**Hand-over note: garment factory group, pallet transport**

The group moves fabric and boxed garments on pallets between its halls, by hand truck. It wants a low-profile side-loading pallet AGV: a driverless vehicle that stops beside a pallet on the floor, takes it aboard from the side, drives off and sets it down the same way. Its own workshop will build and maintain 40 a year.

What they need:

- **Pallet (given):** 1,100 mm square, 150 mm high, on nine feet without bottom boards. Two openings per side, each 300 mm wide and 100 mm high, centres 550 mm apart.
- **Load:** 1,000 kg, centred on the pallet.
- **Pace:** from floor to on board in 50 s. Laden travel at 1 m/s, and turning on the spot.
- **Life:** 300 pallets a day, 300 days a year, six years: 540,000 pallets.
- **Size:** with the pallet aboard, no more than 1,600 by 1,600 mm in plan. No part of the vehicle above 1,100 mm, so that people see over it. The pallet's feet ride at most 360 mm above the floor.
- **Mass:** at most 600 kg empty, because of the goods lifts between floors.
- **Supply:** 48 V, like their chargers, rated 1.9 kW when driving.
- **Floor and air:** sealed concrete with hollows up to 8 mm. Dry, with much lint.
- **People:** they walk in the same aisles, so ISO 3691-4 applies.
- **Service:** there is no hoist in the halls. The gear that goes under the pallet wears most and must come out without one.
- **Cost:** EUR 35,000 a vehicle in parts and labour. They won't pay for tooling that 40 a year can't carry.

Processes and suppliers are open.

## Design

**Who carries the pallet while it is outside**

The load is 9.8 kN, so each of two forks takes 4.9 kN. The first question is whether the vehicle holds it out like a forklift. With a body at the 1.6 m limit, the outer wheels stand at most about 0.7 m from the centre, and the pallet's centre lies at least 0.8 + 0.55 = 1.35 m out. Balance then needs 1,000 × 0.65 / 0.7 = 930 kg of vehicle, against 600 allowed. So the forks get rollers and the floor carries the load.

Forks that roll on the floor need a way through the body. Two slots, 290 wide and 550 apart, cut it into an E: three legs joined by a spine. The pallet's feet land on the legs. The body is 1,400 square with its deck at 320.

**Lifting 360 mm from a fork 85 mm high**

A shut fork is 85 high, 15 less than the opening. To bring the feet over the deck its top must pass 100 + 320 = 420. It rises 360 to 445, so the feet clear the deck by 25. A telescopic jack with about 75 of usable height would need five stages. A scissor does it with two pairs of arms.

The price of a flat scissor is force. At the 100 opening the top rises about 8 mm for each millimetre of the drive block, so 4.9 kN asks 39 kN, and 41 with friction. A 750 W servo, a 35:1 right-angle gearbox and a 32 × 10 ball screw give 2π × 2.39 × 35 × 0.81 / 0.010 = 42.6 kN. The arms are cranked, which keeps the shut scissor away from dead centre. The block's 192 stroke takes 13.4 s at 14.3 mm/s.

The thrust runs from the screw's root block through the fork channel to the arms' fixed pins. The channel is 5 mm S355. Its sides reach 77 above the floor at the root, where the screw's thrust bends it most, and 68 further out. At 41 kN the root's upper edge sees about 97 MPa; with 68 all along it would be 134.

For wear, the cubic mean thrust is estimated at 13 kN. With a load factor of 1.2 the nut lasts (47 / 15.6)³ = 27 million turns. Raising a pallet once and lowering it once takes 38 turns, which makes about 700,000 pallets.

**Reaching out and staying square**

A carriage between the outer slot walls travels 1,200. It runs on a size 25 rail at each side with two wiped blocks, because of the lint. One drive in the middle would be cheaper, but a fork that snags with 3.2 kN, 275 off centre, would then put 880 N m on blocks only 81 apart. So each side has its own rack and pinion, and the two servos run as a gantry.

Each 400 W servo with a 30:1 gearbox gives 1.27 × 30 × 0.9 / 0.020 = 1,700 N at 0.2 m/s. Rolling a full pallet in needs about 5.5 % of 11 kN, or 600 N. Parking the forks is estimated at 1,600 N, against 3,400 for the pair.

**Forks that follow the floor, then leave it**

Each fork is tied to the carriage by two 25 mm posts that slide in spherical bearings. It can drop 10, rise 30 and pitch 0.9 degrees, so hollows don't load the carriage. For driving, the rollers must leave the floor, since they stand across the direction of travel. Ramps of 24 degrees on the fork's tail climb fixed rollers near home and lift it 21. This needs no extra actuator.

**Driving with two slots in the way**

To turn on the spot, both drive wheels need one common axis through the centre. Only the middle leg offers that; wheels in the end legs would stand one behind the other. The leg is 252 wide inside, so motor, 25:1 gearbox and wheel lie in line along it, with a track of 1,100. Each drive slides vertically on two posts, 10 up and 10 down.

Two springs and the drive's own weight put about 1,430 N on each wheel, which grips to 860 N at a friction of 0.6. Rolling 1,520 kg at 2 % needs 298 N; the motors give 2 × 54 / 0.1 = 1,080 N. The brakes hold 690 N a wheel, so with the rolling drag the laden vehicle stops from 1.2 m/s at 1.1 m/s², in about 0.7 m. Four twin-wheel casters, rated 600 kg each, carry the corners.

**Plate first, accuracy last**

Forty a year and the cost aim rule out castings and press tools. The frame, carriage and forks are mostly laser-cut, folded S355 of 2 to 15 mm, welded. Welding distorts, so the faces that guide the motion are made afterwards: rail and rack seats milled, post pads reamed, bearing seats bored. The seats start 30 from the slot's end to leave room for an angle head. Shells and housing are 2 and 3 mm DC01. Dome, console and guards are printed in PA12. Pins and posts are cut from hardened shafting. Servos, gearboxes, guides, screws, wheels and sensors are bought, with one 750 W servo type for travel and lift.

**Power, cables and people**

A 48 V, 60 Ah pack sits in the rear leg. The reach and lift drives ride in the carriage's housing, so only supply, buses, safety lines and brake release pass through the 30-link chain in the middle deck. Other cables cross behind the slots through the spine, reached by hatches.

A safety scanner looks out at each end through a level slit, and a rubber safety edge runs along the foot of each end face and round its corners. The closed corners hide the flanks from the scanners, so turns on the spot are held to 18 degrees a second, about 0.3 m/s at the corners.

**Building it and taking a fork out**

The welded frame gets casters and drives, then rails, racks, electrics, shells and decks. The carriage is lowered in and its blocks slid on. Each fork is finished on a bench, rolled into its slot along the floor, and pinned by its posts from above; its lift gearbox and motor follow, and the housing is closed last. To take a fork out, the housing is opened and the steps run in reverse.

**Check against the brief**

- **Pallet openings:** met. The fork is 85 high and 184 wide; the root rollers are about 281 wide over their bolts. At an opening of only 90 the lift would need 48 kN, above its rating.
- **1,000 kg:** met by calculation, but only with the lift drive's short-time force. At pick-up the pallet asks 41 kN and the fork's own cover and arms about 1 more, which uses up the rated 42.6. With the pallet's feet in an 8 mm hollow it is about 47. The current limit allows 70, and the need falls quickly as the fork rises. Proof load each vehicle.
- **50 s:** met by calculation at about 42 s: 6 out, 13.4 up, 7.3 in, 13.4 down, 1.7 to park. The last 200 of the way home runs at 50 mm/s. Starts and stops are to be timed.
- **1 m/s and turning:** 1.2 m/s by calculation. A laden turn is estimated at 690 N m against 944 of grip; to be tested. Tyres creep as the casters swing, so the measured heading ends a turn.
- **540,000 pallets:** about 700,000 for the nut by calculation. The root weld is to be tested. The wear of the arms' bushes and the fork rollers isn't shown; how often they must be changed has to be worked out before release.
- **Plan:** met, 1,453 by 1,424 over safety edges and pallet. The pallet stands 28 over the deck's edge, as the scissor carries it 9 outward on its way up.
- **Height:** met, 986.
- **Feet height:** met, 320.
- **Mass:** met by calculation. The parts as drawn add up to about 520 kg, more than the 450 first estimated; to be weighed.
- **48 V, 1.9 kW:** 48 V met. Two 750 W motors at about 80 % draw 1.9 kW at full rating, and the electronics about 0.1 more, which is over. Laden travel on the level asks only 298 × 1.2 / (0.9 × 0.8) = 500 W of the motors, so the travel drives have to be limited to keep the total within 1.9; to be measured.
- **Hollows of 8:** not yet met. One wide hollow at a time is followed: drive wheels and forks follow 10, and a fork pitches about 0.5 of its 0.9 degrees. With two casters and a fork's tip in hollows at once it may need 0.87 degrees; posts with necks of 19 would stop it at 0.8, so theirs are 18; to be tested. But a fork's underside clears the floor by only 7, so a hollow less than about 0.3 m across may ground its tip, which sinks 8 × 1,102 / 965 = 9.1. Before release the forks need more than that underneath. How they gain it within the pallet's opening, and the higher pick-up thrust that follows, have still to be worked out; the model has the 7.
- **Lint:** to be tested, also on the housing's 4 mm vents; guides and nuts have wipers.
- **ISO 3691-4:** not yet met. The ends of each pinion guard close round the rack to 3; left open by 12 above it, they would let a finger reach the mesh and the pinion's cheek. The vents are 4 wide, since through 8 a finger would meet the fan, 3 behind. But no sensor watches the flanks, and the rack lies bare in the slots, where the carriage or a sinking fork can catch a hand. Before it is released to run among people, it needs safety scanners on the flanks that stop turn, reach and lift, a guard for the rack, and an assessment. The guard's shape and the scanners' places and fields have still to be worked out, and so has the scanners' wiring, as the safety controller has one input free; the model has neither guard nor scanners there. On the load side the scanner's field must leave out the forks and the pallet, which hide whoever stands behind them, so the operating instructions demand that the places where pallets are taken up and set down be marked off as hazard zones.
- **No hoist:** met for the forks, which roll out. The carriage has to be lifted out.
- **EUR 35,000:** not costed. Laser-cut plate, shared motors and no tooling serve it.

Other trade-offs: a limp pallet with half its load on the middle leg may lower that leg's tip by an estimated 4.4 mm. With the vehicle empty and the carriage out, the left casters carry little, so the wheel springs can't be made stronger. One cable near the chain still needs a holder, whose place has to be worked out; the model has none.

design.py (build123d, millimetres) builds the pieces and their assembly, and ends with product, the parts list, where each made piece names the folder of its shop programs. Its other words: bodies: what moves as one, the first standing still; joins: how the copies of a body hold; joints: a tree, each at 0 in the pose drawn; stops: copies that meet at the end of a range; loops: pins that close a linkage; couples: gears, screws, belts and cables; followers: pushed along until they touch; rolls: how it runs on the floor; springs: their two ends; cables: drawn only; order: each copy with the way it comes from, and how far; show: about six seconds of the product at work; along: threaded on before the wire is fixed; carries: the load of its use; yearly: how many are made in a year; spec: the ratings, loads, sizes and flows of such a product; drives: what moves each axis; tools: tool points with their payload. Part 1 of 5:

FILE: design.py
"""Low-profile side-loading pallet AGV: an E-shaped body, a carriage that reaches along +x, and two scissor forks."""
import math
from collections import defaultdict

from build123d import *


# Plate
SKIN_T, HOUSING_T, PLATE_T, BASE_T, WALL_T, SHELF_T, CHEEK_T, PAD_T = 2, 3, 4, 5, 6, 8, 12, 15
SKIN_BEND, HOUSING_BEND, PLATE_BEND = 2, 3, 5
CLEAR = {3: 3.4, 4: 4.5, 5: 5.5, 6: 6.6, 8: 9, 10: 11, 12: 13}
PITCH = {3: 0.5, 4: 0.7, 5: 0.8, 6: 1, 8: 1.25, 10: 1.5, 12: 1.75}
SINK = 2.24  # ISO 10642 head, in thread diameters
LEAD_IN = 0.5  # chamfer at the mouth of a fit
EDGE_BREAK = 0.3  # at 45 degrees on the panels' cut edges that a hand meets, before the powder; short ones that the mill doesn't reach are filed
CLINCH_HOLE, STANDOFF_HOLE, LID_GROMMET, GROMMET_SLOT = 5.4, 4.2, 20, (51, 25)

# Body
HALF, DECK_Z, CORNER_R, CLEARANCE = 700, 320, 70, 25
INNER, FLOOR_Z, TOP_Z = HALF - SKIN_T, CLEARANCE + BASE_T, DECK_Z - PLATE_T
SLOT_IN, SLOT_OUT, SLOT_END = 130, 420, -655
LEG_IN, MID_IN, FLAT_END, RIB_END = SLOT_OUT + PLATE_T, SLOT_IN - PLATE_T, 626, 658
BOX_Y = 450  # a skin closes each end leg's wall to a box, which takes the casters' twist
END_IN = INNER - PLATE_T
RIB_X, BAY_RIB_X, MID_RIB_X, FLANGE, FLANGE_HOLE = 460, -104, 166, 40, 23
LEG_RIBS = (-RIB_X - PLATE_T, BAY_RIB_X, RIB_X)
RIB_WINDOW, RIB_WINDOW_AT, RIB_TOE_Z = (172, 138, 20), (550, 233), 125  # under its window a rib keeps the casters' spray out of the bays
RIB_Y, END_RIB_Y = (BOX_Y + RIB_END) / 2, (LEG_IN + FLAT_END) / 2
RIB_SCREW, END_RIB_SCREW, MID_SCREW, EDGE_SCREW_X = 70, 60, 80, INNER - FLANGE_HOLE
TENON, TENON_Y, TENON_PLAY = (30, BASE_T - 1), 60, 0.2  # the ribs stand in slots of the base plate
SPINE_SCREW, TAB, TAB_X = 100, (40, 66), 240
SHELL_H, SHELL_Z = TOP_Z - CLEARANCE, (TOP_Z + CLEARANCE) / 2
SHELL_SCREWS = [(END_RIB_Y + dy, SHELL_Z + dz) for dy in (-END_RIB_SCREW, END_RIB_SCREW) for dz in (-100, 100)]
DUCT_X, DUCT_Z = -675, (185, 250)  # cable way through the spine
DUCT_HATCH_Z = sum(DUCT_Z) / 2  # a hatch opens the box behind each slot from outside
DUCT_WINDOW = (110, 80, 20)  # only a hand hole: that box carries the middle leg in torsion
TIE_HOLE, TIE_HOLES = 5, [(y, z + dz) for y in (-60, 60) for z in DUCT_Z for dz in (-24, 24)]  # for cable ties
HATCH, HATCH_WINDOW, HATCH_Z = (220, 160), (170, 116, 15), 125  # wheel inspection covers
HATCH_SCREWS = [(y, HATCH_Z + z) for y in (-98, 98) for z in (-68, 68)]
SKIRT_H, BUMPER_T, BUMPER_Z, BUMPER_END = 45, 12, (22, 60), 560
BUMPER_SCREWS, BUMPER_LEAD = [(x, 44) for x in range(-600, 601, 200)], (300, 44)

# End faces
SLIT_L, SLIT_H, SLIT_Z, SLIT_DEPTH, SLIT_GAP = 1240, 44, 151, 36, 42
RECESS, RECESS_X, RECESS_DEPTH, LAMP_Z = (156, 80), 533, 14, 257
LAMP_X, STOP_X, PANEL_HOLE = 565, 495, 22.3  # IEC 60947-5-1 mounting hole
BAR_X, BAR_Z, BAR_SLOT, BAR_STUD = 220, 255, (15, 100), 16
WINDOW, WINDOW_Z, WINDOW_STUDS = (84, 86), 259, [(x, z) for x in (-52, 52) for z in (-32, 32)]
BUTTON_X, BUTTON_Z = 120, (226, 292)
FACE_SCREWS, COVER, COVER_Z, COVER_SCREW = [(x, 105) for x in (-612, 612)], (120, 58, 10), 100, 52  # at the corners; the raised cover of the scanner's case
COVER_T, SCANNER_PORT = 2, (84, 76)  # the case stands out through the shell: width and sill
SERVICE_X, SWITCH_AT, SERVICE_AT = 345, -42, {"Service socket": 12, "Push button": 52}  # a third recess in the rear face
MAIN_SWITCH, SWITCH_SCREWS = (64, 50, 45), [(-25, -25), (25, 25)]  # its flange, and its body's diameter and depth
SCANNER, SCANNER_HEAD, SCANNER_Z, SCANNER_EAR = (80, 80, 47), (60, 44), 79, (50, 30, 23)  # its ears: aside, from its back and up
SENSOR_Y, SENSOR_W, CAMERA_SCREW = 647, 124, 18  # the bracket of scanner and camera
SCANNER_SPACER = 10  # it puts the head's axis 3 ahead of the slit's back wall: the scanner sees 174 degrees, out to both ends of the slit
SCANNER_SCREWS, CAMERA_SCREWS = ([(s * x, z) for s in (-1, 1)] for x, z in ((SCANNER_EAR[0], SCANNER_Z + SCANNER_EAR[2]), (CAMERA_SCREW, WINDOW_Z)))
SENSOR_FEET, SENSOR_JACKS, LEVEL_SLOT = [(x, 669) for x in (-52, 52)], [(0, 659), (0, 679)], 7.5  # two jack screws and two slots level the scan

# Running gear
CASTER_X, CASTER_Y, CASTER_H, CASTER_D, CASTER_TRAIL, CASTER_WELL = 575, 554, 135, 100, 45, 200  # the long trail lets the drive wheels swing the laden casters round
CASTER_SCREWS, SHELF_END, EYE_Y = [(x, y) for x in (-42, 42) for y in (-30, 30)], 660, 478  # EYE_Y: M12 threads for lifting eyes
TRACK, WHEEL_D, WHEEL_W, WHEEL_WEB = 1100, 200, 60, 10
AXLE_Z, WHEEL_TRAVEL, POST_PAD = WHEEL_D / 2, 10, (40, 46)
SLIDE_X, SLIDE_T, SLIDE_HALF, SLIDE_GAP, SLIDE_LOBE, SPRING_Y = 495, 20, 120, 122, 58, 100
SLIDE_Z = (FLOOR_Z + PAD_T + WHEEL_TRAVEL - AXLE_Z, 70)  # from the axle
SPRING_POST_L = AXLE_Z + SLIDE_Z[1] + WHEEL_TRAVEL - FLOOR_Z
CAP_D, CAP_L, CAP_RIM, CAP_T, ROD_L = 27, 80, 40, 6, 150
WHEEL_SPRING = dict(wire=5, outer=38, active_coils=10, free_length=127, fitted_length=CAP_L + WHEEL_TRAVEL)
HUB_NOSE, HUB_PCD, HUB_FACE, HUB_BACK = 90, 109, 30, 102  # size 90 flange gearbox
WHEEL_PCD, WHEEL_PILOT, WHEEL_DOWEL = 50, 31.5, 6  # ISO 9409-1-50 flange
DOWEL_L, DOWEL_GRIP, DOWEL_PLAY = 16, 0.02, 0.03  # the dowel is tight in the wheel, and slips into the flange

# Servo flanges
SERVO_750 = dict(side=80, pilot=70, pcd=90, shaft=19, shaft_l=35, key=6, length=173, screw=5)
SERVO_400 = dict(side=60, pilot=50, pcd=70, shaft=14, shaft_l=30, key=5, length=140, screw=4)
TRAVEL_RATIO, REACH_RATIO, LIFT_RATIO, SERVO_FLANGE = 25, 30, 35, 10

# Reach
REACH, PARKING = (-585, 615), 85  # the pallet is set down this far from home, where the ramps clear their rollers by 13, and by 4 in the deepest hollow
SEAT_W, SEAT_T, SEAT_LIP = 32, 10, 3  # bars on the slot walls, milled for the rails and the rack after welding
SEAT_Y = SLOT_OUT - SEAT_T + SEAT_LIP
RAIL_Z, RAIL_X, RAIL_L, RAIL_W, RAIL_H = 252, 24, 1352, 23, 18  # size 25 low profile rail
SEAT_START = SLOT_END + 30  # room for the cutter to run out in a 40 mm angle head
RAIL_HOLES = [RAIL_X + 60 * (k - 10.5) for k in range(22)]
BLOCK_X, BLOCK_L, BLOCK_W, GUIDE_H, BLOCK_SCREW = (-30.5, 50.5), 59, 48, 33, 17.5
MODULE, PINION_TEETH, BACKLASH, RACK_SIDE, RACK_Z, RACK_GAPS = 2, 20, 0.2, 20, 302, 101  # a rack and a pinion at each side; gaps each way from the middle
PINION_R = MODULE * PINION_TEETH / 2
PINION_X, PINION_Y = sum(BLOCK_X) / 2, SEAT_Y - RACK_SIDE + MODULE - PINION_R
RACK_HOLES, RACK_THREAD, RACK_SEAT_Z = [PINION_X + 125 * (k - 4.5) for k in range(10)], 12, TOP_Z - SEAT_W / 2
REDUCER_PCD, REDUCER_PILOT, REDUCER_L, REDUCER_SHAFT = 52, 40, 95, 35  # size 60 planetary gearbox
PINION_BORE, PINION_HUB, PINION_SCREW = 16, 32, (10, -15)  # its set screw bears on the key
DOG_X, DOG_Z, DOG, DOG_SCREW = 5, 190, (20, 28, 60), 15
SWITCH_GAP, SWITCH_LEAD = 2.5, 5  # an end switch looks at the dog's side, and sees it this far before the buffer
GUARD, GUARD_T, GUARD_PLAY, GUARD_SCREWS = (31, 29, 42), 3, 3, [(-20, 38), (20, 38)]  # round the pinion
# Two buffers of 1500 N/mm stop the empty carriage, at full speed and peak force, in 5.1 mm. At home it has 10 to the slot's end, and its blocks 7 to the rail's.
BUFFER_D, BUFFER_L, BUFFER_STUD, BUFFER_SHIM, BUFFER_Y, LUG_T, LUG_W, LUG_H = 25, 15, 12, 1.6, 20, 12, 33, 50  # none to two washers set each buffer
CHAIN_W, CHAIN_H, CHAIN_PITCH, CHAIN_WALL, CHAIN_BAR, CHAIN_PIN = 54, 25, 35, 6, 3.5, 8
CHAIN_BEND, CHAIN_LOWER, CHAIN_LINKS, CHAIN_X = 30, 15, 30, 168  # degrees a link; links before the loop, and in all
CHAIN_RISE = CHAIN_PITCH * sum(math.sin(math.radians(a)) for a in range(0, 180, CHAIN_BEND))
CHAIN_END_X = CHAIN_X - CHAIN_PITCH * (2 * CHAIN_LOWER + 180 // CHAIN_BEND - 1 - CHAIN_LINKS)
ANCHOR_SCREWS, CHAIN_EARS = [(-20, -12), (-20, 12)], [(21, -34), (39, 34)]
TROUGH_W, TROUGH_X, TROUGH_Z = 60, (-690, 215), DECK_Z - CHAIN_H

# Carriage and housing
HOUSING_X, HOUSING_Y, HOUSING_Z, HOUSING_R, RETURN_Y = 115, 440, 880, 30, 345
SIDE_X, LID_Z = HOUSING_X - SKIN_T, HOUSING_Z - SKIN_T
FACE_X, FACE_BOTTOM, FACE_TOP, FACE_LEG_Y, ARCH_Z = SIDE_X - WALL_T, 112, 510, 160, 388
SHELF_Z, SHELF_Y, LOW_SHELF_X, LOW_SHELF_Y = 332, 128, 43, 192
PACKING_T = 1  # picked from 0.8 to 1.2: together they set the width over the blocks, and share the backlash between the pinions
CHEEK_Y, CHEEK_X, CHEEK_GROOVE, LEAD_SLOT = SEAT_Y - GUIDE_H - PACKING_T, -60, (BLOCK_W + 0.1, 4), (3, 185)  # the groove holds the blocks in line
CHEEK_OUT = CHEEK_Y + CHEEK_GROOVE[1]
CHEEK_IN = CHEEK_OUT - CHEEK_T
TUNNEL_Y, TUNNEL_Z, TUNNEL_HOLE_X = 136, 457, 66
PANEL_Y, PANEL_Z, PANEL_SCREW_Y, LID_SCREW_Z = 385, 495, 372, 864
LOAD_SCREWS = [(y, z) for y in (-PANEL_SCREW_Y, PANEL_SCREW_Y) for z in (525, 690, 850)]
BACK_SCREWS = [(y, z) for y in (-PANEL_SCREW_Y, PANEL_SCREW_Y) for z in (360, 600, 850)]
LID_SCREWS = [(y, LID_SCREW_Z) for y in (-280, 0, 280)]
PLINTH = 4  # the shelves stand out as a rim round the foot of the housing's ends
EDGE, EDGE_SCREW, EDGE_LEAD = (300, 30, 25), 55, (115, 9)  # a safety edge over each slot leads the housing's back on its way home
EDGE_Z = SHELF_Z - SHELF_T + EDGE[1] / 2
STRIP, STRIP_Z = (710, 30, 4), [520 + 45 * k for k in range(8)]
VENT, VENT_PITCH, VENT_Z = (4, 56), 8, 395  # too narrow for a finger, since the fan turns close behind
FAN_Z, FAN_SCREW = 700, 35.75
CONSOLE_W, CONSOLE_T, CONSOLE_PROFILE = 166, 3, [(0, 600), (0, 876), (35, 868), (35, 720), (16, 600)]
CONSOLE_SCREWS = [(x, z) for x in (-70, 70) for z in (640, 857)]
SCREEN, SCREEN_CUT, SCREEN_Z, SCREEN_SCREW = (130, 104), (119, 93), 790, 48  # 4.3 inch panel
PROJECTOR_Z, PROJECTOR_SCREW = 590, 55
DOME, DOME_Y, DOME_R, DOME_T, DOME_STUB = (80, 160, 92), -290, 22, 3, (20, 14, 45)
DOME_SCREWS, DOME_LEAD_Y = [(x, y) for x in (-25, 25) for y in (-65, 65)], DOME_Y + 58

# Forks; x from the housing's face, z from the floor with the rollers down and the scissors shut
FORK_Y, FORK_L, FORK_W, FORK_H, FORK_T, FORK_BEND = 275, 1100, 184, 85, 5, 6
TAPER_X, TAPER, NOSE_X, NOSE_Z = 1000, 17, 1087, 36  # the tips narrow, to lead into a pallet that stands aside
FLOAT, ROCK, HANG = (-10, 30), 0.9, 21  # play over the floor, in height and in degrees of pitch; the rollers' height when parked
TAIL_X, TAIL_Z, RAMP_X, RAMP_ANGLE, PARK_X, PARK_Y, PARK_Z = -175, 80, -100, 24, -98, 91, 41  # the ramps and the rollers that they park on
COVER_X, SKIRT_Z, HUMP_WINDOW = 3, 48, (56, 37, 52.5)
CHANNEL_W, CHANNEL_Z = 166, (7, 68)
HAUNCH_Z, HAUNCH_X = 77, (120, 180)  # the sides are higher at the root, where the screw's thrust bends the channel most
WELD_SLOT, WELD_SLOT_AT = (30, 14), (-48, 40)  # a slot weld through each side into the root block
BED_Z, ROOF_Z, LANE = CHANNEL_Z[0] + FORK_T, FORK_H - FORK_T, CHANNEL_W / 2 - FORK_T
# The arms are cranked, so that the shut scissor stands further from dead centre and the screw pushes in line with their pins
FIXED_X, LOW_PIN_Z, SCREW_Z, HIGH_PIN_Z, CROSS_Z = 750, 32, 47, 63, 64
DRIVEN_ARM, FOLLOWER_ARM = (-235, 243), (265, -270)  # the low and the high pin, from the cross pin
RAISED, RISE = 20, 174
CROSS_X = FIXED_X - FOLLOWER_ARM[0]
HANGER_X, TRACK_X = CROSS_X + DRIVEN_ARM[1], CROSS_X + FOLLOWER_ARM[1]
ARM_T, ARM_EYE, LOW_EYE, ARM_BELLY, BELLY_DROP = 15, 16, 19, 25, 10
DRIVEN_HUMP, FOLLOWER_HUMP = (21, 45, 25), (20, 20, 16)  # over the cross pin, where the arm is in tension: height, radius and blend
DRIVEN_Y, FOLLOWER_Y, SHIM_T, ARM_PLAY = 36, 53, 1, 0.5  # inner faces; the play takes up plate and paint
TIE_D, DRIVEN_TIE, FOLLOWER_TIE = 20, (198, -3), (225, -33)
PIN_HOLE, BUSH_D, CROSS_HOLE, CROSS_BUSH_D, BUSH_L, PIN_PLAY = 20, 23, 25, 28, 15, 0.04  # ISO 3547 wrapped bushes
PIN_D, TRUNNION_D = PIN_HOLE - PIN_PLAY, CROSS_HOLE - PIN_PLAY
CLIPS, CLIP_PLAY, PIN_END = {PIN_HOLE: (19, 1.3, 1.2), CROSS_HOLE: (23.9, 1.3, 1.2)}, 0.8, 3  # DIN 471: groove, its width, the clip's thickness
TRACK_ROLLER_W, TRACK_ROLLER_R = 14, ROOF_Z - HIGH_PIN_Z
SCREW_D, SCREW_LEAD, SCREW_END, JOURNAL_D, STUB_D, KEY_L, LOCK_NUT_L = 32, 10, 460, 25, 20, 40, 9
STOP_COLLAR, STOP_THREAD, SPANNER_HOLES = (60, 10), (20, 1.5), (38, 5)  # on the screw's end; its left-hand thread tightens as the block meets it
LIMIT_SWITCH, LIMIT_AT, LIMIT_SCREWS = (14, 12, 10), (470, -29), (21, 37)  # it sees a tongue's end 1 past the controller's stroke
NUT_D, NUT_L, NUT_FLANGE, NUT_FLANGE_T, NUT_FLATS, NUT_PCD = 50, 76, 80, 14, 62, 65  # DIN 69051 nut
SLED_X, SLED_Z, SLED_CORE, TRUNNION_Y, CENTRE_HOLE = (-62, 15), (16, 78), DRIVEN_Y - ARM_PLAY, 51, 4  # drive block
TONGUE, TONGUE_ROOT, TONGUE_SCREWS, REBATE_R = (44, 42, 6), 20, [(-8, 28), (8, 28)], 5  # screwed on once the trunnions are ground
GUIDE, GUIDE_X, GUIDE_PLAY, GUIDE_END = (264, 18, 14), 346, 0.1, 6  # the slots run on this far beyond the stroke, and stop nothing
GUIDE_SCREWS = [(GUIDE_X + 58 * k, DRIVEN_Y + 12.5) for k in range(-2, 3)]
ROOT_X, ROOT_Z, ROOT_NOTCH, WEB_D, WEB_L = (-75, -3), (BED_Z, 82), (18, 9), 38, 15  # the sensor leads run through the notches
GEARBOX_SEAT, BED_X = (130, 1), ROOT_X[0] + 2  # faced into the block's back after welding; the channel's bed ends short of it
THRUST_BORE, THRUST_D, THRUST_W, THRUST_WASHER, COLLAR_T = 35, 62, 18, 5.25, 14  # 81207 bearing, backed by a collar
RADIAL_D, RADIAL_RING, RADIAL_W, SEAL = 47, 32, 12, (58, 2)  # 6005 bearing; the collar's O-ring
WEB_X = ROOT_X[1] - COLLAR_T - THRUST_W
LOCK_NUT_X = WEB_X - WEB_L - RADIAL_W
ROOT_AXLE_X, EAR_SCREWS = -15, [(y, z) for y in (-52, 52) for z in (-14, 14)]
POST_X, POST_Y, POST_D, POST_SEAT, POST_GROOVE = -40, 52, 25, 50, (21, 9)
SWIVEL_D, SWIVEL_W, BALL_D, BALL_W = 42, 16, 35.5, 20  # GE 25 spherical plain bearing
SWIVEL_SHOULDER = (37, 2)
SWIVEL_Z = FACE_BOTTOM + SWIVEL_SHOULDER[1] + SWIVEL_W / 2
POST_BUSH, POST_FLANGE, WASHER_D = (32, SHELF_T), (40, 4), 32
POST_LAND, POST_NECK, NECK_Z = 24.6, 18, (293, 309, 318)  # the neck lets the fork pitch; parking lifts the land into the bush
POST_FOOT, POST_TOP = ROOT_Z[1] - POST_SEAT, SHELF_Z + POST_FLANGE[1] - FLOAT[0]
ELBOW_X, ELBOW_H = 60, 125  # right-angle gearbox, from its face and from its output
ROLLER_D, ROLLER_W, ROLLER_GAP, TIP_AXLE_X, SLEEVE_COLLAR = 60, 40, 0.5, 950, (28, 7)
HANGER, HANGER_SCREWS = (52, 2 * SLED_CORE, 33), [(x, y) for x in (-18, 18) for y in (-22, 22)]
KEEPER_Y, KEEPER_X, KEEPER_Z, KEEPER_SLOT = 71, (-22, 168, 200), 28, 20.6
GAUGE_AT, GAUGE_SCREW, PALLET_SENSOR = (60, 50), 22, (176, 130)

# Electrics
BATTERY, BATTERY_AT, BATTERY_PLUGS, BATTERY_PLUG_Z = (460, 160, 245), (200, 535), (-40, 0, 40), 205
BATTERY_SCREWS = [(x, y) for x in (-243, 243) for y in (-68, 68)]
DECK_PLATE_H, PLATE_FOOT, PLATE_W, PLATE_Y = 16, 22, 170, 540
READER_Z, READER_STAND, READER_VIEW = 100, (154, 80), (96, 66)  # the code reader works 100 over the floor, where it sees 120 x 80
POWER_L, POWER_X, CONTROL_L, CONTROL_X = 310, -264, 430, -240
MOUNT_Y, MOUNT_Z = 362, (530, 810)
MOUNT_SCREWS = [(y, z) for y in (-354, 354) for z in (550, 790)]
BOARD, BOARD_T, STANDOFF_L = (120, 80), 1.6, 10
BOARD_HOLES = [(x, y) for x in (-55, 55) for y in (-35, 35)]
PORT_PITCH, PORT_Y = 16, 30
PORTS = {name: (PORT_PITCH * (k - 2.5), y) for y, names in ((-PORT_Y, ("bus in", "bus out", "out 1", "out 2", "out 3", "out 4")), (PORT_Y, [f"in {n}" for n in range(1, 7)])) for k, name in enumerate(names)}
CHARGE_Z, CHARGE_SCREW, CHARGE_LEADS, CHARGE_HOLE, CHARGE_COLLAR = 250, 55, (-28, 0, 28), 16, 6
EAR_T, EAR, SOUND_HOLE = 3, 9, 58
# Each unit: case length, width and height. Two ears along its length take M4 screws or studs.
UNITS = {"Servo drive": (140, 85, 35), "Computer": (150, 110, 50), "Safety controller": (160, 70, 75), "Converter": (90, 70, 35),
         "Contactor": (44, 44, 60), "Fuse holder": (50, 26, 30), "Charge fuse": (50, 26, 30), "Terminal block": (80, 30, 32), "Code reader": (60, 60, 80),
         "Speaker": (70, 70, 35), "Wireless client": (60, 40, 50), "Speed monitor": (100, 36, 75)}
# Where the units sit on their plates: name, x, y, turn
POWER_UNITS = [("Fuse holder", 80, 68, 0), ("Contactor", 95, 5, 90), ("Contactor", 40, 5, 90), ("Terminal block", 65, -62, 0), ("Converter", -65, -47, 0)]
CONTROL_UNITS = [("Computer", 97, 15, 0), ("Safety controller", -90, 48, 0), ("Speed monitor", 93, -63, 0)]
MOUNT_UNITS = [("Servo drive", -275, 0, 90), ("Servo drive", 275, 0, 90), ("Servo drive", -165, 0, 90), ("Servo drive", 165, 0, 90), ("Terminal block", 0, -80, 0)]
BASE_UNITS = [("Servo drive", -105, 0, 90), ("Servo drive", 105, 0, 90), ("Speaker", 260, -540, 0)]
CHARGE_UNITS = [("Contactor", -235, 654, 0), ("Charge fuse", -150, 654, 0)]
POWER_BOARD, CONTROL_BOARD, MOUNT_BOARD = (-62, 40), (-95, -42), (0, 40)

X, Y, Z = Vector(1, 0, 0), Vector(0, 1, 0), Vector(0, 0, 1)
UP, DOWN = (Align.CENTER, Align.CENTER, Align.MIN), (Align.CENTER, Align.CENTER, Align.MAX)


# Features

def facing(point, way, x_dir=None):
    """A place at a point, with its z along way."""
    way = Vector(way)
    return Location(Plane(point, x_dir or (Y if abs(way.X) > 0.5 else X), way))


def ring(pcd, count, start=45):
    return [(pcd / 2 * math.cos(a), pcd / 2 * math.sin(a)) for a in (math.radians(start + 360 * k / count) for k in range(count))]


def block(x, y, z, mode=Mode.ADD):
    """A box between the limits given on each axis."""
    with Locations((sum(x) / 2, sum(y) / 2, sum(z) / 2)):
        Box(abs(x[1] - x[0]), abs(y[1] - y[0]), abs(z[1] - z[0]), mode=mode)


def boss(d, z0, z1, mode=Mode.ADD):
    with Locations((0, 0, (z0 + z1) / 2)):
        Cylinder(d / 2, abs(z1 - z0), mode=mode)


def holes(points, out, d, depth):
    """Holes from points on a face that looks along out."""
    with Locations(*(facing(p, out) for p in points)):
        Cylinder(d / 2, depth, align=DOWN, mode=Mode.SUBTRACT)


def bores(points, out, d, depth):
    """Reamed or bored holes, with a lead-in."""
    holes(points, out, d, depth)
    with Locations(*(facing(p, out) for p in points)):
        Cone(d / 2, d / 2 + LEAD_IN, LEAD_IN, align=DOWN, mode=Mode.SUBTRACT)


def blind_threads(points, out, size, depth):
    holes(points, out, size, depth)
    holes(points, out, tap_drill(size), depth + 3 * PITCH[size])


def tap_drill(size):
    return round(size - PITCH[size] + 0.01, 1)


def countersinks(points, out, size, depth):
    holes(points, out, CLEAR[size], depth)
    with Locations(*(facing(p, out) for p in points)):
        Cone(CLEAR[size] / 2, SINK * size / 2, (SINK * size - CLEAR[size]) / 2, align=DOWN, mode=Mode.SUBTRACT)


def bent(corners, t, r):
    """The section of a sheet that is bent along the corners of its middle line."""
    points = [Vector(*c) for c in corners]
    ways = [(b - a).normalized() for a, b in zip(points, points[1:])]
    lefts = [Z.cross(w) for w in ways]
    mitres = [lefts[0], *((a + b) / (1 + a.dot(b)) for a, b in zip(lefts, lefts[1:])), lefts[-1]]
    sides = {side: [p + m * side * t / 2 for p, m in zip(points, mitres)] for side in (-1, 1)}
    with BuildSketch() as section:
        Polygon(*sides[-1], *reversed(sides[1]), align=None)
        for k, (a, b) in enumerate(zip(ways, ways[1:]), 1):
            inside = 1 if a.cross(b).Z > 0 else -1
            for side, radius in ((inside, r), (-inside, r + t)):
                fillet(section.vertices().sort_by_distance(sides[side][k])[0], radius)
    return section.sketch


def channel(width, back, edge, t, r):
    """A U section, its back's outer face at one height and its edges at another."""
    y, z = (width - t) / 2, back + math.copysign(t / 2, edge - back)
    return bent([(-y, edge), (-y, z), (y, z), (y, edge)], t, r)


def turned(profile):
    """A half section (radius, height) to revolve about z."""
    with BuildSketch(Plane.XZ) as section:
        Polygon(*profile, align=None)
    return section.sketch


def ears(name, x=0, y=0, turn=0):
    reach = UNITS[name][0] / 2 + EAR
    return [(x, y + s * reach) if turn else (x + s * reach, y) for s in (-1, 1)]


# Frame: S355 plate, MAG welded

def make_base_plate():
    with BuildPart() as p:
        with BuildSketch():
            RectangleRounded(2 * INNER, 2 * INNER, CORNER_R - SKIN_T)
            with Locations((SLOT_END + HALF, -FORK_Y), (SLOT_END + HALF, FORK_Y)):
                Rectangle(2 * HALF, SLOT_OUT - SLOT_IN, mode=Mode.SUBTRACT)
            with GridLocations(2 * CASTER_X, 2 * CASTER_Y, 2, 2):
                Circle(CASTER_WELL / 2, mode=Mode.SUBTRACT)
            with GridLocations(TRACK, 0, 2, 1):
                RectangleRounded(WHEEL_W + 10, WHEEL_D - 24, 8, mode=Mode.SUBTRACT)
            RectangleRounded(*READER_VIEW, 8, mode=Mode.SUBTRACT)  # the code reader looks down through this
            with Locations(BASE_UNITS[-1][1:3]):
                Circle(SOUND_HOLE / 2, mode=Mode.SUBTRACT)  # the speaker closes this
            ribs = [(MID_RIB_X, 0), *((x, RIB_Y) for x in LEG_RIBS)]
            with Locations(*((s * (x + PLATE_T / 2), s * y) for x, y in ribs for s in (-1, 1))), GridLocations(0, 2 * TENON_Y, 1, 2):
                Rectangle(PLATE_T + TENON_PLAY, TENON[0] + TENON_PLAY, mode=Mode.SUBTRACT)
        extrude(amount=BASE_T)
        holes([(s * SLIDE_X, t * SPRING_Y, BASE_T) for s in (-1, 1) for t in (-1, 1)], Z, CLEAR[8], BASE_T)
        holes([(BATTERY_AT[0] + x, BATTERY_AT[1] + y, BASE_T) for x, y in BATTERY_SCREWS], Z, 6, BASE_T)
        holes([(x, s * y, BASE_T) for s in (-1, 1) for x, y in SENSOR_FEET], Z, 5, BASE_T)
        holes([(y, x, BASE_T) for x, y in plate_feet(*READER_STAND)], Z, 5, BASE_T)
        holes([(POWER_X + x, PLATE_Y + y, BASE_T) for x, y in plate_feet(POWER_L)], Z, 5, BASE_T)
        holes([(CONTROL_X + x, y - PLATE_Y, BASE_T) for x, y in plate_feet(CONTROL_L)], Z, 5, BASE_T)
        holes([(x, y, BASE_T) for unit in BASE_UNITS + CHARGE_UNITS for x, y in ears(*unit)], Z, 4, BASE_T)
    return p.part


def slot_wall():
    """Notched under the spine's flange, and pierced for the cable way."""
    under, cut = TOP_Z - PLATE_T, PLATE_BEND + 1
    with BuildSketch(Plane.XZ) as s:
        Polygon((-END_IN, FLOOR_Z), (INNER, FLOOR_Z), (INNER, TOP_Z), (SLOT_END + 1, TOP_Z), (SLOT_END + 1, under), (cut - END_IN, under), (-END_IN, under - cut), align=None)
        with Locations(*((DUCT_X, z) for z in DUCT_Z)):
            SlotOverall(*GROMMET_SLOT, rotation=90, mode=Mode.SUBTRACT)
    extrude(s.sketch, amount=PLATE_T / 2, both=True)


def lug_x(end):
    """The middle of the buffer lug at the inner (-1) or outer (1) end of the reach."""
    return REACH[end > 0] + DOG_X + end * (DOG[0] / 2 + BUFFER_L + BUFFER_SHIM + LUG_T / 2)


def switch_x(end):
    return REACH[end > 0] + DOG_X + end * (DOG[0] / 2 - SWITCH_LEAD)


def outer_wall():
    slot_wall()
    holes([(x, PLATE_T / 2, RAIL_Z) for x in RAIL_HOLES], Y, 8, PLATE_T)  # room for the tap
    holes([(x, PLATE_T / 2, RACK_Z) for x in RACK_HOLES], Y, CLEAR[6], PLATE_T)


def make_rail_wall():
    with BuildPart() as p:
        outer_wall()
        holes([(switch_x(end), PLATE_T / 2, DOG_Z) for end in (-1, 1)], Y, 12, PLATE_T)  # M12 x 1
    return p.part


def make_middle_wall():
    with BuildPart() as p:
        slot_wall()
    return p.part


def make_rack_wall():
    with BuildPart() as p:
        outer_wall()
    return p.part


def leg_skin(side, switches=()):
    """It is cut back under the flanges at its ends; tools reach the back of the slot wall through its access holes."""
    y, top = side * (BOX_Y - SKIN_T / 2), TOP_Z - SKIN_T / 2
    with BuildPart() as p:
        extrude(Plane.YZ * bent([(y, FLOOR_Z), (y, top), (side * LEG_IN, top)], SKIN_T, SKIN_BEND), amount=END_IN, both=True)
        for s in (-1, 1):
            block((s * (SLOT_END + 1), -s * END_IN), (0, side * BOX_Y), (TOP_Z - 10, TOP_Z), Mode.SUBTRACT)
        with BuildSketch(Plane.XZ):
            with Locations(*((DUCT_X, z) for z in DUCT_Z)):
                SlotOverall(*GROMMET_SLOT, rotation=90)
        extrude(amount=-side * BOX_Y, mode=Mode.SUBTRACT)
        holes([(x, side * BOX_Y, RACK_Z) for x in RACK_HOLES], Y * side, 12, SKIN_T)
        for end in switches:
            holes([(switch_x(end), side * BOX_Y, DOG_Z)], Y * side, 30, SKIN_T)
    return p.part


def make_front_skin():
    return leg_skin(-1, switches=(-1, 1))


def make_rear_skin():
    return leg_skin(1)


def seat_bar(middle, lip):
    """Its back is on z = 0; under y = lip it keeps a shoulder. Its ends are alike, so that it serves on either wall."""
    x = (SEAT_START - middle, middle - SEAT_START)
    block(x, (-SEAT_W / 2, SEAT_W / 2), (0, SEAT_T))
    block(x, (lip, SEAT_W / 2), (SEAT_T - SEAT_LIP, SEAT_T), Mode.SUBTRACT)


def make_rail_seat():
    with BuildPart() as p:
        seat_bar(RAIL_X, -RAIL_W / 2)
        holes([(x - RAIL_X, 0, SEAT_T) for x in RAIL_HOLES], Z, 6, SEAT_T)
    return p.part


def make_rack_seat():
    with BuildPart() as p:
        seat_bar(PINION_X, RACK_Z - RACK_SEAT_Z - RACK_SIDE / 2)
        holes([(x - PINION_X, RACK_Z - RACK_SEAT_Z, SEAT_T) for x in RACK_HOLES], Z, CLEAR[6], SEAT_T)
    return p.part


def make_slot_end():
    with BuildPart() as p:
        with BuildSketch(Plane.YZ):
            with Locations((0, FLOOR_Z)):
                Rectangle(SLOT_OUT - SLOT_IN, TOP_Z - PLATE_T - FLOOR_Z, align=(Align.CENTER, Align.MIN))
        extrude(amount=-PLATE_T)
        holes([(0, y, z) for y, z in TIE_HOLES], X, TIE_HOLE, PLATE_T)
    return p.part


def rib_section(flange=FLANGE):
    """An upright web behind x = 0, with a flange toward +x for the deck."""
    return Plane.XZ * bent([(PLATE_T / 2, FLOOR_Z), (PLATE_T / 2, TOP_Z - PLATE_T / 2), (flange, TOP_Z - PLATE_T / 2)], PLATE_T, PLATE_BEND)


def deck_threads(ys):
    holes([(FLANGE_HOLE, y, TOP_Z) for y in ys], Z, 4, PLATE_T)


def rib_tenons():
    for y in (-TENON_Y, TENON_Y):
        block((0, PLATE_T), (y - TENON[0] / 2, y + TENON[0] / 2), (FLOOR_Z - TENON[1], FLOOR_Z))


def hatch_opening(at_y=0, at_z=HATCH_Z, size=HATCH_WINDOW):
    with BuildSketch(Plane.YZ) as window:
        with Locations((at_y, at_z)):
            RectangleRounded(*size)
    extrude(window.sketch, amount=PLATE_T, mode=Mode.SUBTRACT)
    holes([(0, at_y + y, at_z + z - HATCH_Z) for y, z in HATCH_SCREWS], -X, 4, PLATE_T)


def make_spine():
    with BuildPart() as p:
        extrude(rib_section(INNER + SLOT_END), amount=FLAT_END, both=True)
        block((0, 50), (-TROUGH_W / 2 - 6, TROUGH_W / 2 + 6), (TOP_Z - 22, DECK_Z), Mode.SUBTRACT)
        hatch_opening()
        for s in (-1, 1):
            hatch_opening(s * FORK_Y, DUCT_HATCH_Z, DUCT_WINDOW)
        deck_threads([s * y for s in (-1, 1) for y in (MID_SCREW, FORK_Y - SPINE_SCREW, FORK_Y + SPINE_SCREW, END_RIB_Y - END_RIB_SCREW, END_RIB_Y + END_RIB_SCREW)])
        holes([(0, s * y, z) for s in (-1, 1) for y, z in SHELL_SCREWS], -X, 4, PLATE_T)
        holes([(0, s * CHARGE_SCREW, CHARGE_Z) for s in (-1, 1)], -X, 4, PLATE_T)
        holes([(0, y, CHARGE_Z) for y in CHARGE_LEADS], -X, CHARGE_HOLE, PLATE_T)
    return p.part


def make_leg_rib():
    with BuildPart() as p:
        extrude(rib_section(), amount=(RIB_END - BOX_Y) / 2, both=True)
        block((0, PLATE_T), (0, END_IN - RIB_Y), (FLOOR_Z, RIB_TOE_Z))
        with BuildSketch(Plane.YZ):
            with Locations((RIB_WINDOW_AT[0] - RIB_Y, RIB_WINDOW_AT[1])):
                RectangleRounded(*RIB_WINDOW)
        extrude(amount=PLATE_T, mode=Mode.SUBTRACT)
        rib_tenons()
        deck_threads((-RIB_SCREW, RIB_SCREW))
    return p.part


def make_end_rib():
    with BuildPart() as p:
        extrude(rib_section(), amount=(FLAT_END - LEG_IN) / 2, both=True)
        deck_threads((-END_RIB_SCREW, END_RIB_SCREW))
        holes([(0, y - END_RIB_Y, z) for y, z in SHELL_SCREWS], -X, 4, PLATE_T)
    return p.part


def make_middle_rib():
    with BuildPart() as p:
        extrude(rib_section(), amount=MID_IN, both=True)
        block((0, FLANGE), (-TROUGH_W / 2 - 8, TROUGH_W / 2 + 8), (TROUGH_Z - 8, DECK_Z), Mode.SUBTRACT)
        with BuildSketch(Plane.YZ):
            with Locations((0, 170)):
                RectangleRounded(204, 190, 20)
        extrude(amount=PLATE_T, mode=Mode.SUBTRACT)
        rib_tenons()
        deck_threads((-MID_SCREW, MID_SCREW))
    return p.part


def make_middle_end():
    with BuildPart() as p:
        extrude(rib_section(), amount=MID_IN, both=True)
        hatch_opening()
        deck_threads((-MID_SCREW, MID_SCREW))
    return p.part


def make_caster_shelf():
    with BuildPart() as p:
        with BuildSketch() as plan:
            with Locations((END_IN, SHELF_END)):
                Rectangle(END_IN - RIB_X - PLATE_T, SHELF_END - BOX_Y, align=Align.MAX)
            chamfer(plan.vertices().sort_by_distance((END_IN, SHELF_END))[0], 15)
        extrude(amount=SHELF_T / 2, both=True)
        holes([(CASTER_X + x, CASTER_Y + y, SHELF_T / 2) for x, y in CASTER_SCREWS], Z, 8, SHELF_T)
        holes([(CASTER_X, EYE_Y, SHELF_T / 2)], Z, 12, SHELF_T)
    return p.part


def make_skirt_bar():
    with BuildPart() as p:
        block((-FLAT_END, FLAT_END), (0, PLATE_T), (FLOOR_Z, FLOOR_Z + SKIRT_H))
        for x, z in FACE_SCREWS:
            block((x - math.copysign(16, x), math.copysign(FLAT_END, x)), (0, PLATE_T), (FLOOR_Z, z + 12))
        holes([(x, 0, z) for x, z in BUMPER_SCREWS + FACE_SCREWS], -Y, 4, PLATE_T)
        holes([(BUMPER_LEAD[0], 0, BUMPER_LEAD[1])], -Y, 10, PLATE_T)
    return p.part


def make_buffer_lug():
    with BuildPart() as p:
        block((-LUG_T / 2, LUG_T / 2), (0, LUG_W), (-LUG_H / 2, LUG_H / 2))
        holes([(LUG_T / 2, BUFFER_Y, 0)], X, 6, LUG_T)
    return p.part


def park_x():
    """Where the rollers stand that carry the parked forks."""
    return REACH[0] + HOUSING_X + PARK_X


def make_park_lug():
    """Its origin is the middle of its bore; it is welded to the slot's end."""
    with BuildPart() as p:
        with BuildSketch(Plane.XZ):
            Circle(ARM_EYE)
            Rectangle(park_x() - SLOT_END, 2 * ARM_EYE, align=(Align.MAX, Align.CENTER))
        extrude(amount=ARM_T / 2, both=True)
        bores([(0, ARM_T / 2, 0)], Y, BUSH_D, ARM_T)
    return p.part


def make_deck_tab():
    with BuildPart() as p:
        block((-TAB[0] / 2, TAB[0] / 2), (MID_IN - TAB[1], MID_IN), (-WALL_T, 0))
        holes([(0, MID_SCREW, 0)], Z, 4, WALL_T)
    return p.part


def make_post_pad():
    """Its origin is the foot of the post."""
    with BuildPart() as p:
        block((-POST_PAD[0] / 2, POST_PAD[0] / 2), (MID_IN - SPRING_Y - POST_PAD[1], MID_IN - SPRING_Y), (0, PAD_T))
        bores([(0, 0, PAD_T)], Z, PIN_HOLE, PAD_T)
    return p.part


def tray_sections(length, width, height, t, r):
    """The two crossed U sections of an open tray, each with its half length."""
    return [(Plane.YZ * channel(width, 0, height, t, r), length / 2 - t - r - t), (Plane.XZ * channel(length, 0, height, t, r), width / 2 - t - r - t)]


# Shell and decks

def end_shell(*recesses):
    with BuildPart() as p:
        block((-FLAT_END, FLAT_END), (-HALF, -INNER), (CLEARANCE, TOP_Z))
        with BuildSketch(Plane.XZ.offset(HALF)):
            with Locations((0, SLIT_Z)):
                RectangleRounded(SLIT_L, SLIT_H, 4)
            with Locations(*((x, LAMP_Z) for x in recesses)):
                RectangleRounded(*RECESS, 6)
            with Locations((-BAR_X, BAR_Z), (BAR_X, BAR_Z)):
                RectangleRounded(*BAR_SLOT, 4)
            with Locations((0, WINDOW_Z)):
                RectangleRounded(*WINDOW, 4)
            with Locations((0, SCANNER_PORT[1])):
                RectangleRounded(SCANNER_PORT[0], SLIT_Z - SCANNER_PORT[1], 2, align=(Align.CENTER, Align.MIN))
        extrude(amount=-SKIN_T, mode=Mode.SUBTRACT)
        holes([(BUTTON_X, -HALF, z) for z in BUTTON_Z], -Y, PANEL_HOLE, SKIN_T)
        holes([(x, -HALF, z) for x, z in shell_studs()], -Y, 4, SKIN_T)
        holes([(s * COVER_SCREW, -HALF, COVER_Z) for s in (-1, 1)], -Y, CLINCH_HOLE, SKIN_T)
        holes([(x, -HALF, z) for x, z in BUMPER_SCREWS + FACE_SCREWS], -Y, CLEAR[4], SKIN_T)
        holes([(BUMPER_LEAD[0], -HALF, BUMPER_LEAD[1])], -Y, 10, SKIN_T)
    return p.part


def make_end_shell():
    return end_shell(-RECESS_X, RECESS_X)


def make_rear_shell():
    return end_shell(-RECESS_X, RECESS_X, SERVICE_X)


def make_shell_corner():
    """It butts the face, and is stitched to it from behind, so that the seam shows."""
    mid = HALF - SKIN_T / 2
    with BuildPart() as p:
        extrude(bent([(FLAT_END, -mid), (mid, -mid), (mid, -SLOT_OUT)], SKIN_T, CORNER_R - SKIN_T), amount=SHELL_H / 2, both=True)
        holes([(HALF, -y, z - SHELL_Z) for y, z in SHELL_SCREWS], X, CLEAR[4], SKIN_T)
    return p.part


def make_scanner_cover():
    """Its top carries the slit's floor on, in front of the scanner's head."""
    width, height, depth = COVER
    port, sill = SCANNER_PORT
    with BuildPart() as p:
        with BuildSketch():
            RectangleRounded(width, height, 4)
        extrude(amount=depth)
        fillet(p.edges().group_by(Axis.Z)[-1], COVER_T)
        block((-port / 2, port / 2), (sill - COVER_Z, height / 2 - COVER_T), (0, depth - COVER_T), Mode.SUBTRACT)
        holes(screws := [(s * COVER_SCREW, 0, depth) for s in (-1, 1)], Z, CLEAR[4], depth)
        holes(screws, Z, 8.5, depth - PLATE_T)
    return p.part


def shell_studs():
    return [(s * BAR_X + d, BAR_Z) for s in (-1, 1) for d in (-BAR_STUD, BAR_STUD)] + [(x, WINDOW_Z + z) for x, z in WINDOW_STUDS]


def make_slit_liner():
    with BuildPart() as p:
        extrude(Plane.YZ * channel(SLIT_H + 2 * SKIN_T, SLIT_DEPTH, 0, SKIN_T, SKIN_BEND), amount=(FLAT_END - SLIT_GAP) / 2, both=True)
    return p.part


def recess_tray():
    for section, half in tray_sections(RECESS[0] + 2 * SKIN_T, RECESS[1] + 2 * SKIN_T, RECESS_DEPTH + SKIN_T, SKIN_T, SKIN_BEND):
        extrude(section, amount=half, both=True)


def make_lamp_recess():
    with BuildPart() as p:
        recess_tray()
        holes([(x - RECESS_X, 0, SKIN_T) for x in (LAMP_X, STOP_X)], Z, PANEL_HOLE, SKIN_T)
    return p.part


def make_service_recess():
    with BuildPart() as p:
        recess_tray()
        holes([(x, 0, SKIN_T) for x in SERVICE_AT.values()], Z, PANEL_HOLE, SKIN_T)
        holes([(SWITCH_AT, 0, SKIN_T)], Z, MAIN_SWITCH[1] + 1, SKIN_T)
        holes([(SWITCH_AT + x, y, SKIN_T) for x, y in SWITCH_SCREWS], Z, CLEAR[4], SKIN_T)
    return p.part


def make_window():
    with BuildPart() as p:
        with BuildSketch():
            RectangleRounded(WINDOW[0] + 38, WINDOW[1] + 14, 5)
        extrude(amount=SKIN_T)
        holes([(x, z, SKIN_T) for x, z in WINDOW_STUDS], Z, CLEAR[4], SKIN_T)
    return p.part


def make_sensor_bracket():
    y, z = -SENSOR_Y + HOUSING_T / 2, FLOOR_Z + HOUSING_T / 2
    with BuildPart() as p:
        extrude(Plane.YZ * bent([(y, WINDOW_Z + 35), (y, z), (-SENSOR_Y - 38, z)], HOUSING_T, HOUSING_BEND), amount=SENSOR_W / 2, both=True)
        holes([(x, -y, FLOOR_Z + HOUSING_T) for x, y in SENSOR_FEET], Z, CLEAR[5], HOUSING_T)
        holes([(x, -y, FLOOR_Z + HOUSING_T) for x, y in SENSOR_JACKS], Z, 4, HOUSING_T)
        holes([(x, -SENSOR_Y, z) for x, z in CAMERA_SCREWS], -Y, CLEAR[4], HOUSING_T)
        holes([(0, -SENSOR_Y, WINDOW_Z)], -Y, 16, HOUSING_T)
        with BuildSketch(Plane.XZ.offset(SENSOR_Y)):
            with Locations((0, SCANNER_Z - 3)):
                RectangleRounded(SCANNER[0] + 4, SCANNER[2] + SCANNER_HEAD[1] + 6, 3, align=(Align.CENTER, Align.MIN))
            with Locations(*SCANNER_SCREWS):
                SlotOverall(LEVEL_SLOT, CLEAR[4], rotation=90)
        extrude(amount=-HOUSING_T, mode=Mode.SUBTRACT)
    return p.part


def make_wheel_hatch():
    with BuildPart() as p:
        with BuildSketch(Plane.YZ):
            with Locations((0, HATCH_Z)):
                RectangleRounded(*HATCH, 8)
        extrude(amount=SKIN_T)
        holes([(SKIN_T, y, z) for y, z in HATCH_SCREWS], X, CLEAR[4], SKIN_T)
    return p.part


def end_deck_screws():
    return [(-x - FLANGE_HOLE, s * RIB_SCREW - RIB_Y) for x in LEG_RIBS for s in (-1, 1)] + [(x, s * END_RIB_SCREW - END_RIB_Y) for x in (-EDGE_SCREW_X, EDGE_SCREW_X) for s in (-1, 1)]


def strip_screws():
    return [(x, 0) for x in (-EDGE_SCREW_X, -MID_RIB_X - FLANGE_HOLE, MID_RIB_X + FLANGE_HOLE)]


def middle_deck_screws():
    return [(x, s * MID_SCREW) for x in (TAB_X, EDGE_SCREW_X) for s in (-1, 1)]


def spine_deck_screws():
    return [(-EDGE_SCREW_X, s * SPINE_SCREW) for s in (-1, 1)]


def make_end_deck():
    with BuildPart() as p:
        with BuildSketch() as plan:
            with Locations((0, -(HALF + SLOT_OUT) / 2)):
                Rectangle(2 * HALF, HALF - SLOT_OUT)
            fillet(plan.vertices().group_by(Axis.Y)[0], CORNER_R)
            fillet(plan.vertices().group_by(Axis.Y)[-1], 2)
        extrude(amount=PLATE_T)
        countersinks([(x, y, PLATE_T) for x, y in end_deck_screws()], Z, 4, PLATE_T)
    return p.part


def deck_panel(x, width, screws):
    with BuildPart() as p:
        with BuildSketch():
            with Locations((sum(x) / 2, 0)):
                RectangleRounded(x[1] - x[0], width, 2)
        extrude(amount=PLATE_T)
        countersinks([(*spot, PLATE_T) for spot in screws], Z, 4, PLATE_T)
    return p.part

def make_middle_deck():
    """It lifts off while the carriage is home."""
    return deck_panel((TROUGH_X[1] + 1, HALF), 2 * SLOT_IN, middle_deck_screws())


def make_deck_strip():
    """Two, welded on the trough, lift off while the carriage is out and the chain's anchor is undone."""
    return deck_panel((-HALF, TROUGH_X[1]), SLOT_IN - TROUGH_W / 2, strip_screws())


def make_spine_deck():
    return deck_panel((-HALF, SLOT_END), SLOT_OUT - SLOT_IN - 2, spine_deck_screws())


def anchor_screws(z):
    return [(CHAIN_X - x, y, z) for x, y in ANCHOR_SCREWS]


def hanger_screws():
    return [(CHAIN_END_X + x, y, TUNNEL_Z + PLATE_T) for x, y in CHAIN_EARS]


def make_chain_trough():
    with BuildPart() as p:
        extrude(Plane.YZ.offset(TROUGH_X[0]) * channel(TROUGH_W + 2 * SKIN_T, TROUGH_Z - SKIN_T, TOP_Z, SKIN_T, SKIN_BEND), amount=TROUGH_X[1] - TROUGH_X[0], dir=X)
        holes(anchor_screws(TROUGH_Z), Z, CLINCH_HOLE, SKIN_T)
    return p.part


# Electrical plates

def plate_feet(length, width=PLATE_W):
    return [(s * (length - PLATE_FOOT + 4) / 2, t * (width / 2 - 20)) for s in (-1, 1) for t in (-1, 1)]


def hat_section(length, height=DECK_PLATE_H):
    low, high, knee = SKIN_T / 2, height - SKIN_T / 2, length / 2 - PLATE_FOOT
    return Plane.XZ * bent([(-length / 2, low), (-knee, low), (-knee, high), (knee, high), (knee, low), (length / 2, low)], SKIN_T, SKIN_BEND)


def unit_holes(units, board, z):
    holes([(x, y, z) for unit in units for x, y in ears(*unit)], Z, 4, SKIN_T)
    holes([(board[0] + x, board[1] + y, z) for x, y in BOARD_HOLES], Z, STANDOFF_HOLE, SKIN_T)


def make_power_plate():
    with BuildPart() as p:
        extrude(hat_section(POWER_L), amount=PLATE_W / 2, both=True)
        holes([(x, y, SKIN_T) for x, y in plate_feet(POWER_L)], Z, CLEAR[5], SKIN_T)
        unit_holes(POWER_UNITS, POWER_BOARD, DECK_PLATE_H)
    return p.part


def make_control_plate():
    with BuildPart() as p:
        extrude(hat_section(CONTROL_L), amount=PLATE_W / 2, both=True)
        holes([(x, y, SKIN_T) for x, y in plate_feet(CONTROL_L)], Z, CLEAR[5], SKIN_T)
        unit_holes(CONTROL_UNITS, CONTROL_BOARD, DECK_PLATE_H)
    return p.part


def make_reader_stand():
    (length, width), height = READER_STAND, READER_Z - FLOOR_Z
    with BuildPart() as p:
        extrude(hat_section(length, height), amount=width / 2, both=True)
        holes([(x, y, SKIN_T) for x, y in plate_feet(length, width)], Z, CLEAR[5], SKIN_T)
        holes([(x, y, height) for x, y in ears("Code reader")], Z, 4, SKIN_T)
        holes([(0, 0, height)], Z, 50, SKIN_T)
    return p.part


def make_drive_plate():
    with BuildPart() as p:
        with BuildSketch():
            RectangleRounded(2 * MOUNT_Y, MOUNT_Z[1] - MOUNT_Z[0], 5)
        extrude(amount=SKIN_T)
        holes([(y, z - sum(MOUNT_Z) / 2, SKIN_T) for y, z in MOUNT_SCREWS], Z, CLEAR[5], SKIN_T)
        unit_holes(MOUNT_UNITS, MOUNT_BOARD, SKIN_T)
    return p.part


def make_io_board():
    with BuildPart() as p:
        with BuildSketch():
            Rectangle(*BOARD)
        extrude(amount=BOARD_T)
        holes([(x, y, BOARD_T) for x, y in BOARD_HOLES], Z, 3.2, BOARD_T)
    return p.part


# Wheel slides: each drive goes straight up and down on two posts, so that the tyre's force leaves its load unchanged

def wheel_slide_outline():
    low, high = SLIDE_Z
    half = [(SLIDE_HALF, high), (SLIDE_HALF, low), (SLIDE_GAP / 2, low), (SLIDE_GAP / 4, -SLIDE_LOBE)]
    with BuildSketch(Plane.YZ) as side:
        Polygon(*((-y, z) for y, z in half), *reversed(half), align=None)
        fillet(side.vertices().filter_by(lambda v: abs(v.X) < SLIDE_HALF - 1), 20)
    return side.sketch


def make_wheel_slide():
    """The wheel's axis is x; the gearbox lies on x = 0."""
    low, high = SLIDE_Z
    with BuildPart() as p:
        extrude(wheel_slide_outline(), amount=SLIDE_T, both=True)
        block((-SLIDE_T, 0), (-SLIDE_GAP / 2, SLIDE_GAP / 2), (-SLIDE_LOBE, high), Mode.SUBTRACT)
        bores([(0, 0, 0)], -X, HUB_NOSE, SLIDE_T)
        holes([(SLIDE_T, y, z) for y, z in ring(HUB_PCD, 8, 22.5)], X, 5, SLIDE_T)
        for z, out in ((high, Z), (low, -Z)):
            bores([(0, s * SPRING_Y, z) for s in (-1, 1)], out, BUSH_D, high - low)
    return p.part


def make_spring_post():
    return tapped_rod(PIN_D, SPRING_POST_L, 8, 20)


def spring_cap_profile():
    return [(0, -CAP_T), (CAP_RIM / 2 - 1, -CAP_T), (CAP_RIM / 2, 1 - CAP_T), (CAP_RIM / 2, 0), (CAP_D / 2, 0), (CAP_D / 2, CAP_L - 0.3), (CAP_D / 2 - 0.3, CAP_L), (0, CAP_L)]


def make_spring_cap():
    with BuildPart() as p:
        revolve(turned(spring_cap_profile()), Axis.Z)
        holes([(0, 0, CAP_L)], Z, CLEAR[8], CAP_L + CAP_T)
    return p.part


def make_wheel_spring():
    outer, length = WHEEL_SPRING["outer"], WHEEL_SPRING["fitted_length"]
    with BuildPart() as p:
        boss(outer, 0, length)
        boss(outer - 2 * WHEEL_SPRING["wire"], 0, length, Mode.SUBTRACT)
    return p.part


# Carriage: S355 plate, MAG welded

def make_carriage_face():
    half = [(SLOT_IN - 2, ARCH_Z), (SLOT_IN - 2, SHELF_Z - SHELF_T), (FACE_LEG_Y, SHELF_Z - SHELF_T), (FACE_LEG_Y, FACE_BOTTOM), (CHEEK_Y, FACE_BOTTOM), (CHEEK_Y, SHELF_Z), (RETURN_Y, SHELF_Z), (RETURN_Y, FACE_TOP)]
    with BuildPart() as p:
        with BuildSketch(Plane.YZ) as front:
            Polygon(*half, *((-y, z) for y, z in reversed(half)), align=None)
            fillet(front.vertices().filter_by(lambda v: abs(v.Y - ARCH_Z) < 1), 15)
        extrude(amount=WALL_T)
        holes([(WALL_T, s * PALLET_SENSOR[0], PALLET_SENSOR[1]) for s in (-1, 1)], X, 12, WALL_T)  # M12 x 1
    return p.part


def cheek(side):
    """Its outer face is on y = 0, and looks toward a side. It is notched for the pinion and its guard."""
    (width, depth), top = CHEEK_GROOVE, SHELF_Z - SHELF_T
    with BuildPart() as p:
        with BuildSketch(Plane.XZ):
            Polygon((LOW_SHELF_X - 15, FACE_BOTTOM), (FACE_X, FACE_BOTTOM), (FACE_X, top), (CHEEK_X, top), (CHEEK_X, RAIL_Z - 45), align=None)
            with Locations((PINION_X, top)):
                RectangleRounded(2 * GUARD[0] + 6, 2 * GUARD[2] + 4, 6, mode=Mode.SUBTRACT)
        extrude(amount=side * CHEEK_T)
        block((CHEEK_X, FACE_X), (0, -side * depth), (RAIL_Z - width / 2, RAIL_Z + width / 2), Mode.SUBTRACT)
        holes([(x, 0, RAIL_Z + s * BLOCK_SCREW) for x in BLOCK_X for s in (-1, 1)], Y * side, CLEAR[6], CHEEK_T)
        holes([(DOG_X, 0, DOG_Z + s * DOG_SCREW) for s in (-1, 1)], Y * side, CLEAR[6], CHEEK_T)
    return p.part


def make_carriage_cheek():
    return cheek(-1)


def make_pinion_cheek():
    return cheek(1)


def make_block_packing():
    with BuildPart() as p:
        with BuildSketch(Plane.XZ):
            with Locations((sum(BLOCK_X) / 2, 0)):
                RectangleRounded(BLOCK_X[1] - BLOCK_X[0] + BLOCK_L - 22, BLOCK_W - 1, 3)
        extrude(amount=PACKING_T / 2, both=True)
        holes([(x, PACKING_T / 2, s * BLOCK_SCREW) for x in BLOCK_X for s in (-1, 1)], Y, CLEAR[6], PACKING_T)
    return p.part


def post_places():
    return [(HOUSING_X + POST_X, FORK_Y + s * POST_Y) for s in (-1, 1)]


def upper_shelf_plan():
    with BuildSketch() as plan:
        rim = [(SIDE_X, PANEL_Y + 2), (HOUSING_X, PANEL_Y + 2), (HOUSING_X, HOUSING_Y + PLINTH)]
        Polygon((-SIDE_X, SHELF_Y), (FACE_X, SHELF_Y), (FACE_X, CHEEK_Y), (SIDE_X, CHEEK_Y), *rim, *((-x, y) for x, y in reversed(rim)), align=None)
        fillet(plan.vertices().group_by(Axis.Y)[-1], HOUSING_R)
        with Locations((HOUSING_X + ROOT_X[0] - ELBOW_X + 8, FORK_Y)):
            RectangleRounded(108, 92, 8, mode=Mode.SUBTRACT)  # the lift motor rises through this
            with Locations((56, 0)):
                RectangleRounded(110, 56, 8, mode=Mode.SUBTRACT)  # and its plugs
        with Locations(LEAD_SLOT):
            SlotOverall(*GROMMET_SLOT, mode=Mode.SUBTRACT)  # sensor leads
    return plan.sketch


def upper_shelf(top):
    with BuildPart() as p:
        extrude(upper_shelf_plan(), amount=SHELF_T / 2, both=True)
        bores([(x, y, top * SHELF_T / 2) for x, y in post_places()], Z * top, POST_BUSH[0], SHELF_T)
        holes([(PINION_X, PINION_Y, SHELF_T / 2)], Z, REDUCER_PILOT + 0.3, SHELF_T)
        holes([(PINION_X + x, PINION_Y + y, SHELF_T / 2) for x, y in ring(REDUCER_PCD, 4)], Z, CLEAR[5], SHELF_T)
        holes([(PINION_X + x, PINION_Y - y, SHELF_T / 2) for x, y in GUARD_SCREWS], Z, 4, SHELF_T)
    return p.part


def make_front_shelf():
    """It lies upside down."""
    return upper_shelf(-1)


def make_rear_shelf():
    return upper_shelf(1)
